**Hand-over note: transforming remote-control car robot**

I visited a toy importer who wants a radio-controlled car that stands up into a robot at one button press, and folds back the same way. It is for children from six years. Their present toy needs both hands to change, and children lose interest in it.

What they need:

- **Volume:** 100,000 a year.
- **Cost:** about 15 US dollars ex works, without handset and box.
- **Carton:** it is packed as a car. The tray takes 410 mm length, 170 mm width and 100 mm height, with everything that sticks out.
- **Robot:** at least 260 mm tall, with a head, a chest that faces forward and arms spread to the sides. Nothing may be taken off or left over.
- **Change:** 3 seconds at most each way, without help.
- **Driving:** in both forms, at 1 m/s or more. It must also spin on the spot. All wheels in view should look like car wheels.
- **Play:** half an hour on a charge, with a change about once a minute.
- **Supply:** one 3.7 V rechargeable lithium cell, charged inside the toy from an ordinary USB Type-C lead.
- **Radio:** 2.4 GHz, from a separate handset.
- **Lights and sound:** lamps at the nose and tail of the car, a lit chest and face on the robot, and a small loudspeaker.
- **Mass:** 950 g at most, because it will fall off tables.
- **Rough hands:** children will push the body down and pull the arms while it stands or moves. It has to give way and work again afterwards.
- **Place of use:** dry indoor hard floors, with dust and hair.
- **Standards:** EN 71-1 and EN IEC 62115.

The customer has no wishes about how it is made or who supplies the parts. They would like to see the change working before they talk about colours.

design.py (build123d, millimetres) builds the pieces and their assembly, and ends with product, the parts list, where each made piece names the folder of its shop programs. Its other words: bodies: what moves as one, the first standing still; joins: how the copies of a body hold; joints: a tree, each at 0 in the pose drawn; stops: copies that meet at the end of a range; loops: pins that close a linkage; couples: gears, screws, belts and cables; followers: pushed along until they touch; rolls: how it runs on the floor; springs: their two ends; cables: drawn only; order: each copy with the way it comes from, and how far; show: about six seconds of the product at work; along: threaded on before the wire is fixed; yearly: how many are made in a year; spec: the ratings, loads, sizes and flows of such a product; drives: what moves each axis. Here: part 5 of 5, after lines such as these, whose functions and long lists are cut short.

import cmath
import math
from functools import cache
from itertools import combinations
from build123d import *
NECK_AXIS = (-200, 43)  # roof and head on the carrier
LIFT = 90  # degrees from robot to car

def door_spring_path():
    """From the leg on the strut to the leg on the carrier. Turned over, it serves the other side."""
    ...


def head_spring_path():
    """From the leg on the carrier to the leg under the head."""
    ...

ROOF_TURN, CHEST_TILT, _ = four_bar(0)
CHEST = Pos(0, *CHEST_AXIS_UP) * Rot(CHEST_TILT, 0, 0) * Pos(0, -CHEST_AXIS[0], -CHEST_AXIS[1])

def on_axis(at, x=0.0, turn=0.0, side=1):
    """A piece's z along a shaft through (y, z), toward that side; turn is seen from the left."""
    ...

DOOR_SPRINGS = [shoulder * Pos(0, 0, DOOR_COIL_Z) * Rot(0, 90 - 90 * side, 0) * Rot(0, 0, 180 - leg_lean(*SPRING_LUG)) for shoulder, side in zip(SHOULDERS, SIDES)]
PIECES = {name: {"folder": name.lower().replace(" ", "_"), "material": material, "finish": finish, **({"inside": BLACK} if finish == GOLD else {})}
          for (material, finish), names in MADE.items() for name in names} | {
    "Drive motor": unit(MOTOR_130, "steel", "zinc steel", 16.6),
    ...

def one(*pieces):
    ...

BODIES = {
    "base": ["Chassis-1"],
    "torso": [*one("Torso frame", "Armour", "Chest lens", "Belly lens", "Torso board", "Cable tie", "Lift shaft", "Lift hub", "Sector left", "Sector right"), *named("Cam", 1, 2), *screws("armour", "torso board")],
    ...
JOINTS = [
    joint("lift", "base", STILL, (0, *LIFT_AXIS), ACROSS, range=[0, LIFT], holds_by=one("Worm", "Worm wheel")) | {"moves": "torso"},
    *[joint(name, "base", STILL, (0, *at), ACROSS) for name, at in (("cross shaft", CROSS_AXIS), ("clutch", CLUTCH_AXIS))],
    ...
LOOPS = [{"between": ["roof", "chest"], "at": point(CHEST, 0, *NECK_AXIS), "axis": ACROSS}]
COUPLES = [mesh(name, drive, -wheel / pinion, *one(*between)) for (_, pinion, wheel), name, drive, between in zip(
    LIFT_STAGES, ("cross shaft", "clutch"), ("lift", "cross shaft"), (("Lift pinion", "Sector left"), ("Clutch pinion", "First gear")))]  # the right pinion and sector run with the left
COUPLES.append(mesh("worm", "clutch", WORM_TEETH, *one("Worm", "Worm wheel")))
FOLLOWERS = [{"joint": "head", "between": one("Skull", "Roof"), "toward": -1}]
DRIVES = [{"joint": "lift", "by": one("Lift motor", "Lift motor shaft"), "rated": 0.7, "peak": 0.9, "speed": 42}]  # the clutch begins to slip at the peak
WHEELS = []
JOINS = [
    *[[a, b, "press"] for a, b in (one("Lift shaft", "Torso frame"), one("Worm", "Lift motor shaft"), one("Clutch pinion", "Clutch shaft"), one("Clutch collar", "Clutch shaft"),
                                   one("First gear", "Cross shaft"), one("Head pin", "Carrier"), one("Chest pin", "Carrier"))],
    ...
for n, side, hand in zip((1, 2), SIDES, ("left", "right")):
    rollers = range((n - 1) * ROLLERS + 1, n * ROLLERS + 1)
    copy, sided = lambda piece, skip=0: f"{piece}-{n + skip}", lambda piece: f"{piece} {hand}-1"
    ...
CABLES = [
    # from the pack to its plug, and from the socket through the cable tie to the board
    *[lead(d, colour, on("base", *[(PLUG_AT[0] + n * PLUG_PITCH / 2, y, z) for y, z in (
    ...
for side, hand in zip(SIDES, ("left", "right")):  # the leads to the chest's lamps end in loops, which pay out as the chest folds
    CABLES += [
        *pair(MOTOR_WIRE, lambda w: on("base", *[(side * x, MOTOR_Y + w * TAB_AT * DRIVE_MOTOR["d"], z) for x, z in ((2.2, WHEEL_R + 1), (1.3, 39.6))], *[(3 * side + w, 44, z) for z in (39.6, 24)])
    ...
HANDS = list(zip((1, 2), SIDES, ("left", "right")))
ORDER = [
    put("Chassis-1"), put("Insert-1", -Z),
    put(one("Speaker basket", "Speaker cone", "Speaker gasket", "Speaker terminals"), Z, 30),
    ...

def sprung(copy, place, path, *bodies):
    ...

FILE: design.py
product = {
    "name": "Transforming remote-control car robot",
    "yearly": 100000,
    "pieces": PIECES,
    "bodies": BODIES,
    "joins": JOINS,
    "joints": JOINTS,
    "loops": LOOPS,
    "couples": COUPLES,
    "followers": FOLLOWERS,
    "stops": [{"joint": "lift", "at": 0, "between": one("Torso frame", "Cross shaft")}, {"joint": "lift", "at": LIFT, "between": one("Torso frame", "Foot cover")},
              {"joint": "head", "at": 0, "between": one("Skull", "Carrier")}],
    "springs": [sprung("Head spring-1", CHEST * on_axis(NECK_AXIS), head_spring_path(), "chest", "head"),
                *[sprung(f"Door spring-{n}", place, door_spring_path(), f"{hand} strut", "chest") for (n, _, hand), place in zip(HANDS, DOOR_SPRINGS)]],
    "drives": DRIVES,
    "rolls": {"along": [0, -1, 0], "wheels": WHEELS},  # it also steers and spins, by its two rear wheels
    # Supply: one rail of 3.7 V from the protected 850 mAh pack (8.5 A peak), 5.1 A with all three motors blocked; 22 AWG, plug J1 (10 A), a 6 A fuse and the main MOSFET Q2 (over 10 A).
    # The power switch (plug J2) carries only the gate current of Q2 and Q3, and cuts all drives. Controller and radio have 3.0 V behind Q3, a diode and their own reservoir.
    # Charging: the pack stays in its bay. 5 V from the USB Type-C socket in the tail, 0.6 A by U8, which reads the pack's thermistor on J1's middle pin.
    # Drive motors (0.4 A running, 1.9 A stalled; plug J3, 3 A a pin) and lift motor (0.6 A running, 1.1 A when the clutch slips; plug J4): a bridge of four MOSFETs (over 6 A, Q4 to Q15), its gate driver (U5 to U7) and a resettable fuse each, 24 AWG.
    # The transistors' own diodes, and D3 and D4 on the lift, carry a motor's current as it is switched. A motor is braked before it is reversed.
    # Limit switches: controller inputs with pull-ups, plug J6. On their signal the lift runs at half speed to its stop, and is cut when its shunt reads 0.9 A, or after 5 s in any case.
    # Speaker (8 ohm): between the sound chip's two outputs, plug J5. Radio: XN297L with a printed aerial. Signal, speaker and lamp leads are 28 AWG.
    # Lamps (0.15 A in all): switched by Q1; plugs J7 to J9 for the strips, J10 for the torso board. Headlamps, corner lamps and face come with sleeved leads on a six-pin and a four-pin plug,
    # which go into the torso board from above. No brakes or encoders: the worm holds the pose.
    "cables": CABLES,
    "order": ORDER,
    "show": [
        {"light": True, "seconds": 0.5},
        {"move": {"roll": 120}, "seconds": 1},
        {"move": {"lift": LIFT}, "seconds": 2.4},
        {"move": {"roll": -120}, "seconds": 1.2},
        {"move": {"lift": 0}, "seconds": 2.4},
    ],
    "spec": {"grams": 850, "volts": 3.7, "run_hours": 0.5,
             "work": [{"drive": "lift", "by": "motor", "out": "roof", "travel": round(-ROOF_TURN), "rated": 1000 * DRIVES[0]["rated"]}]},
}
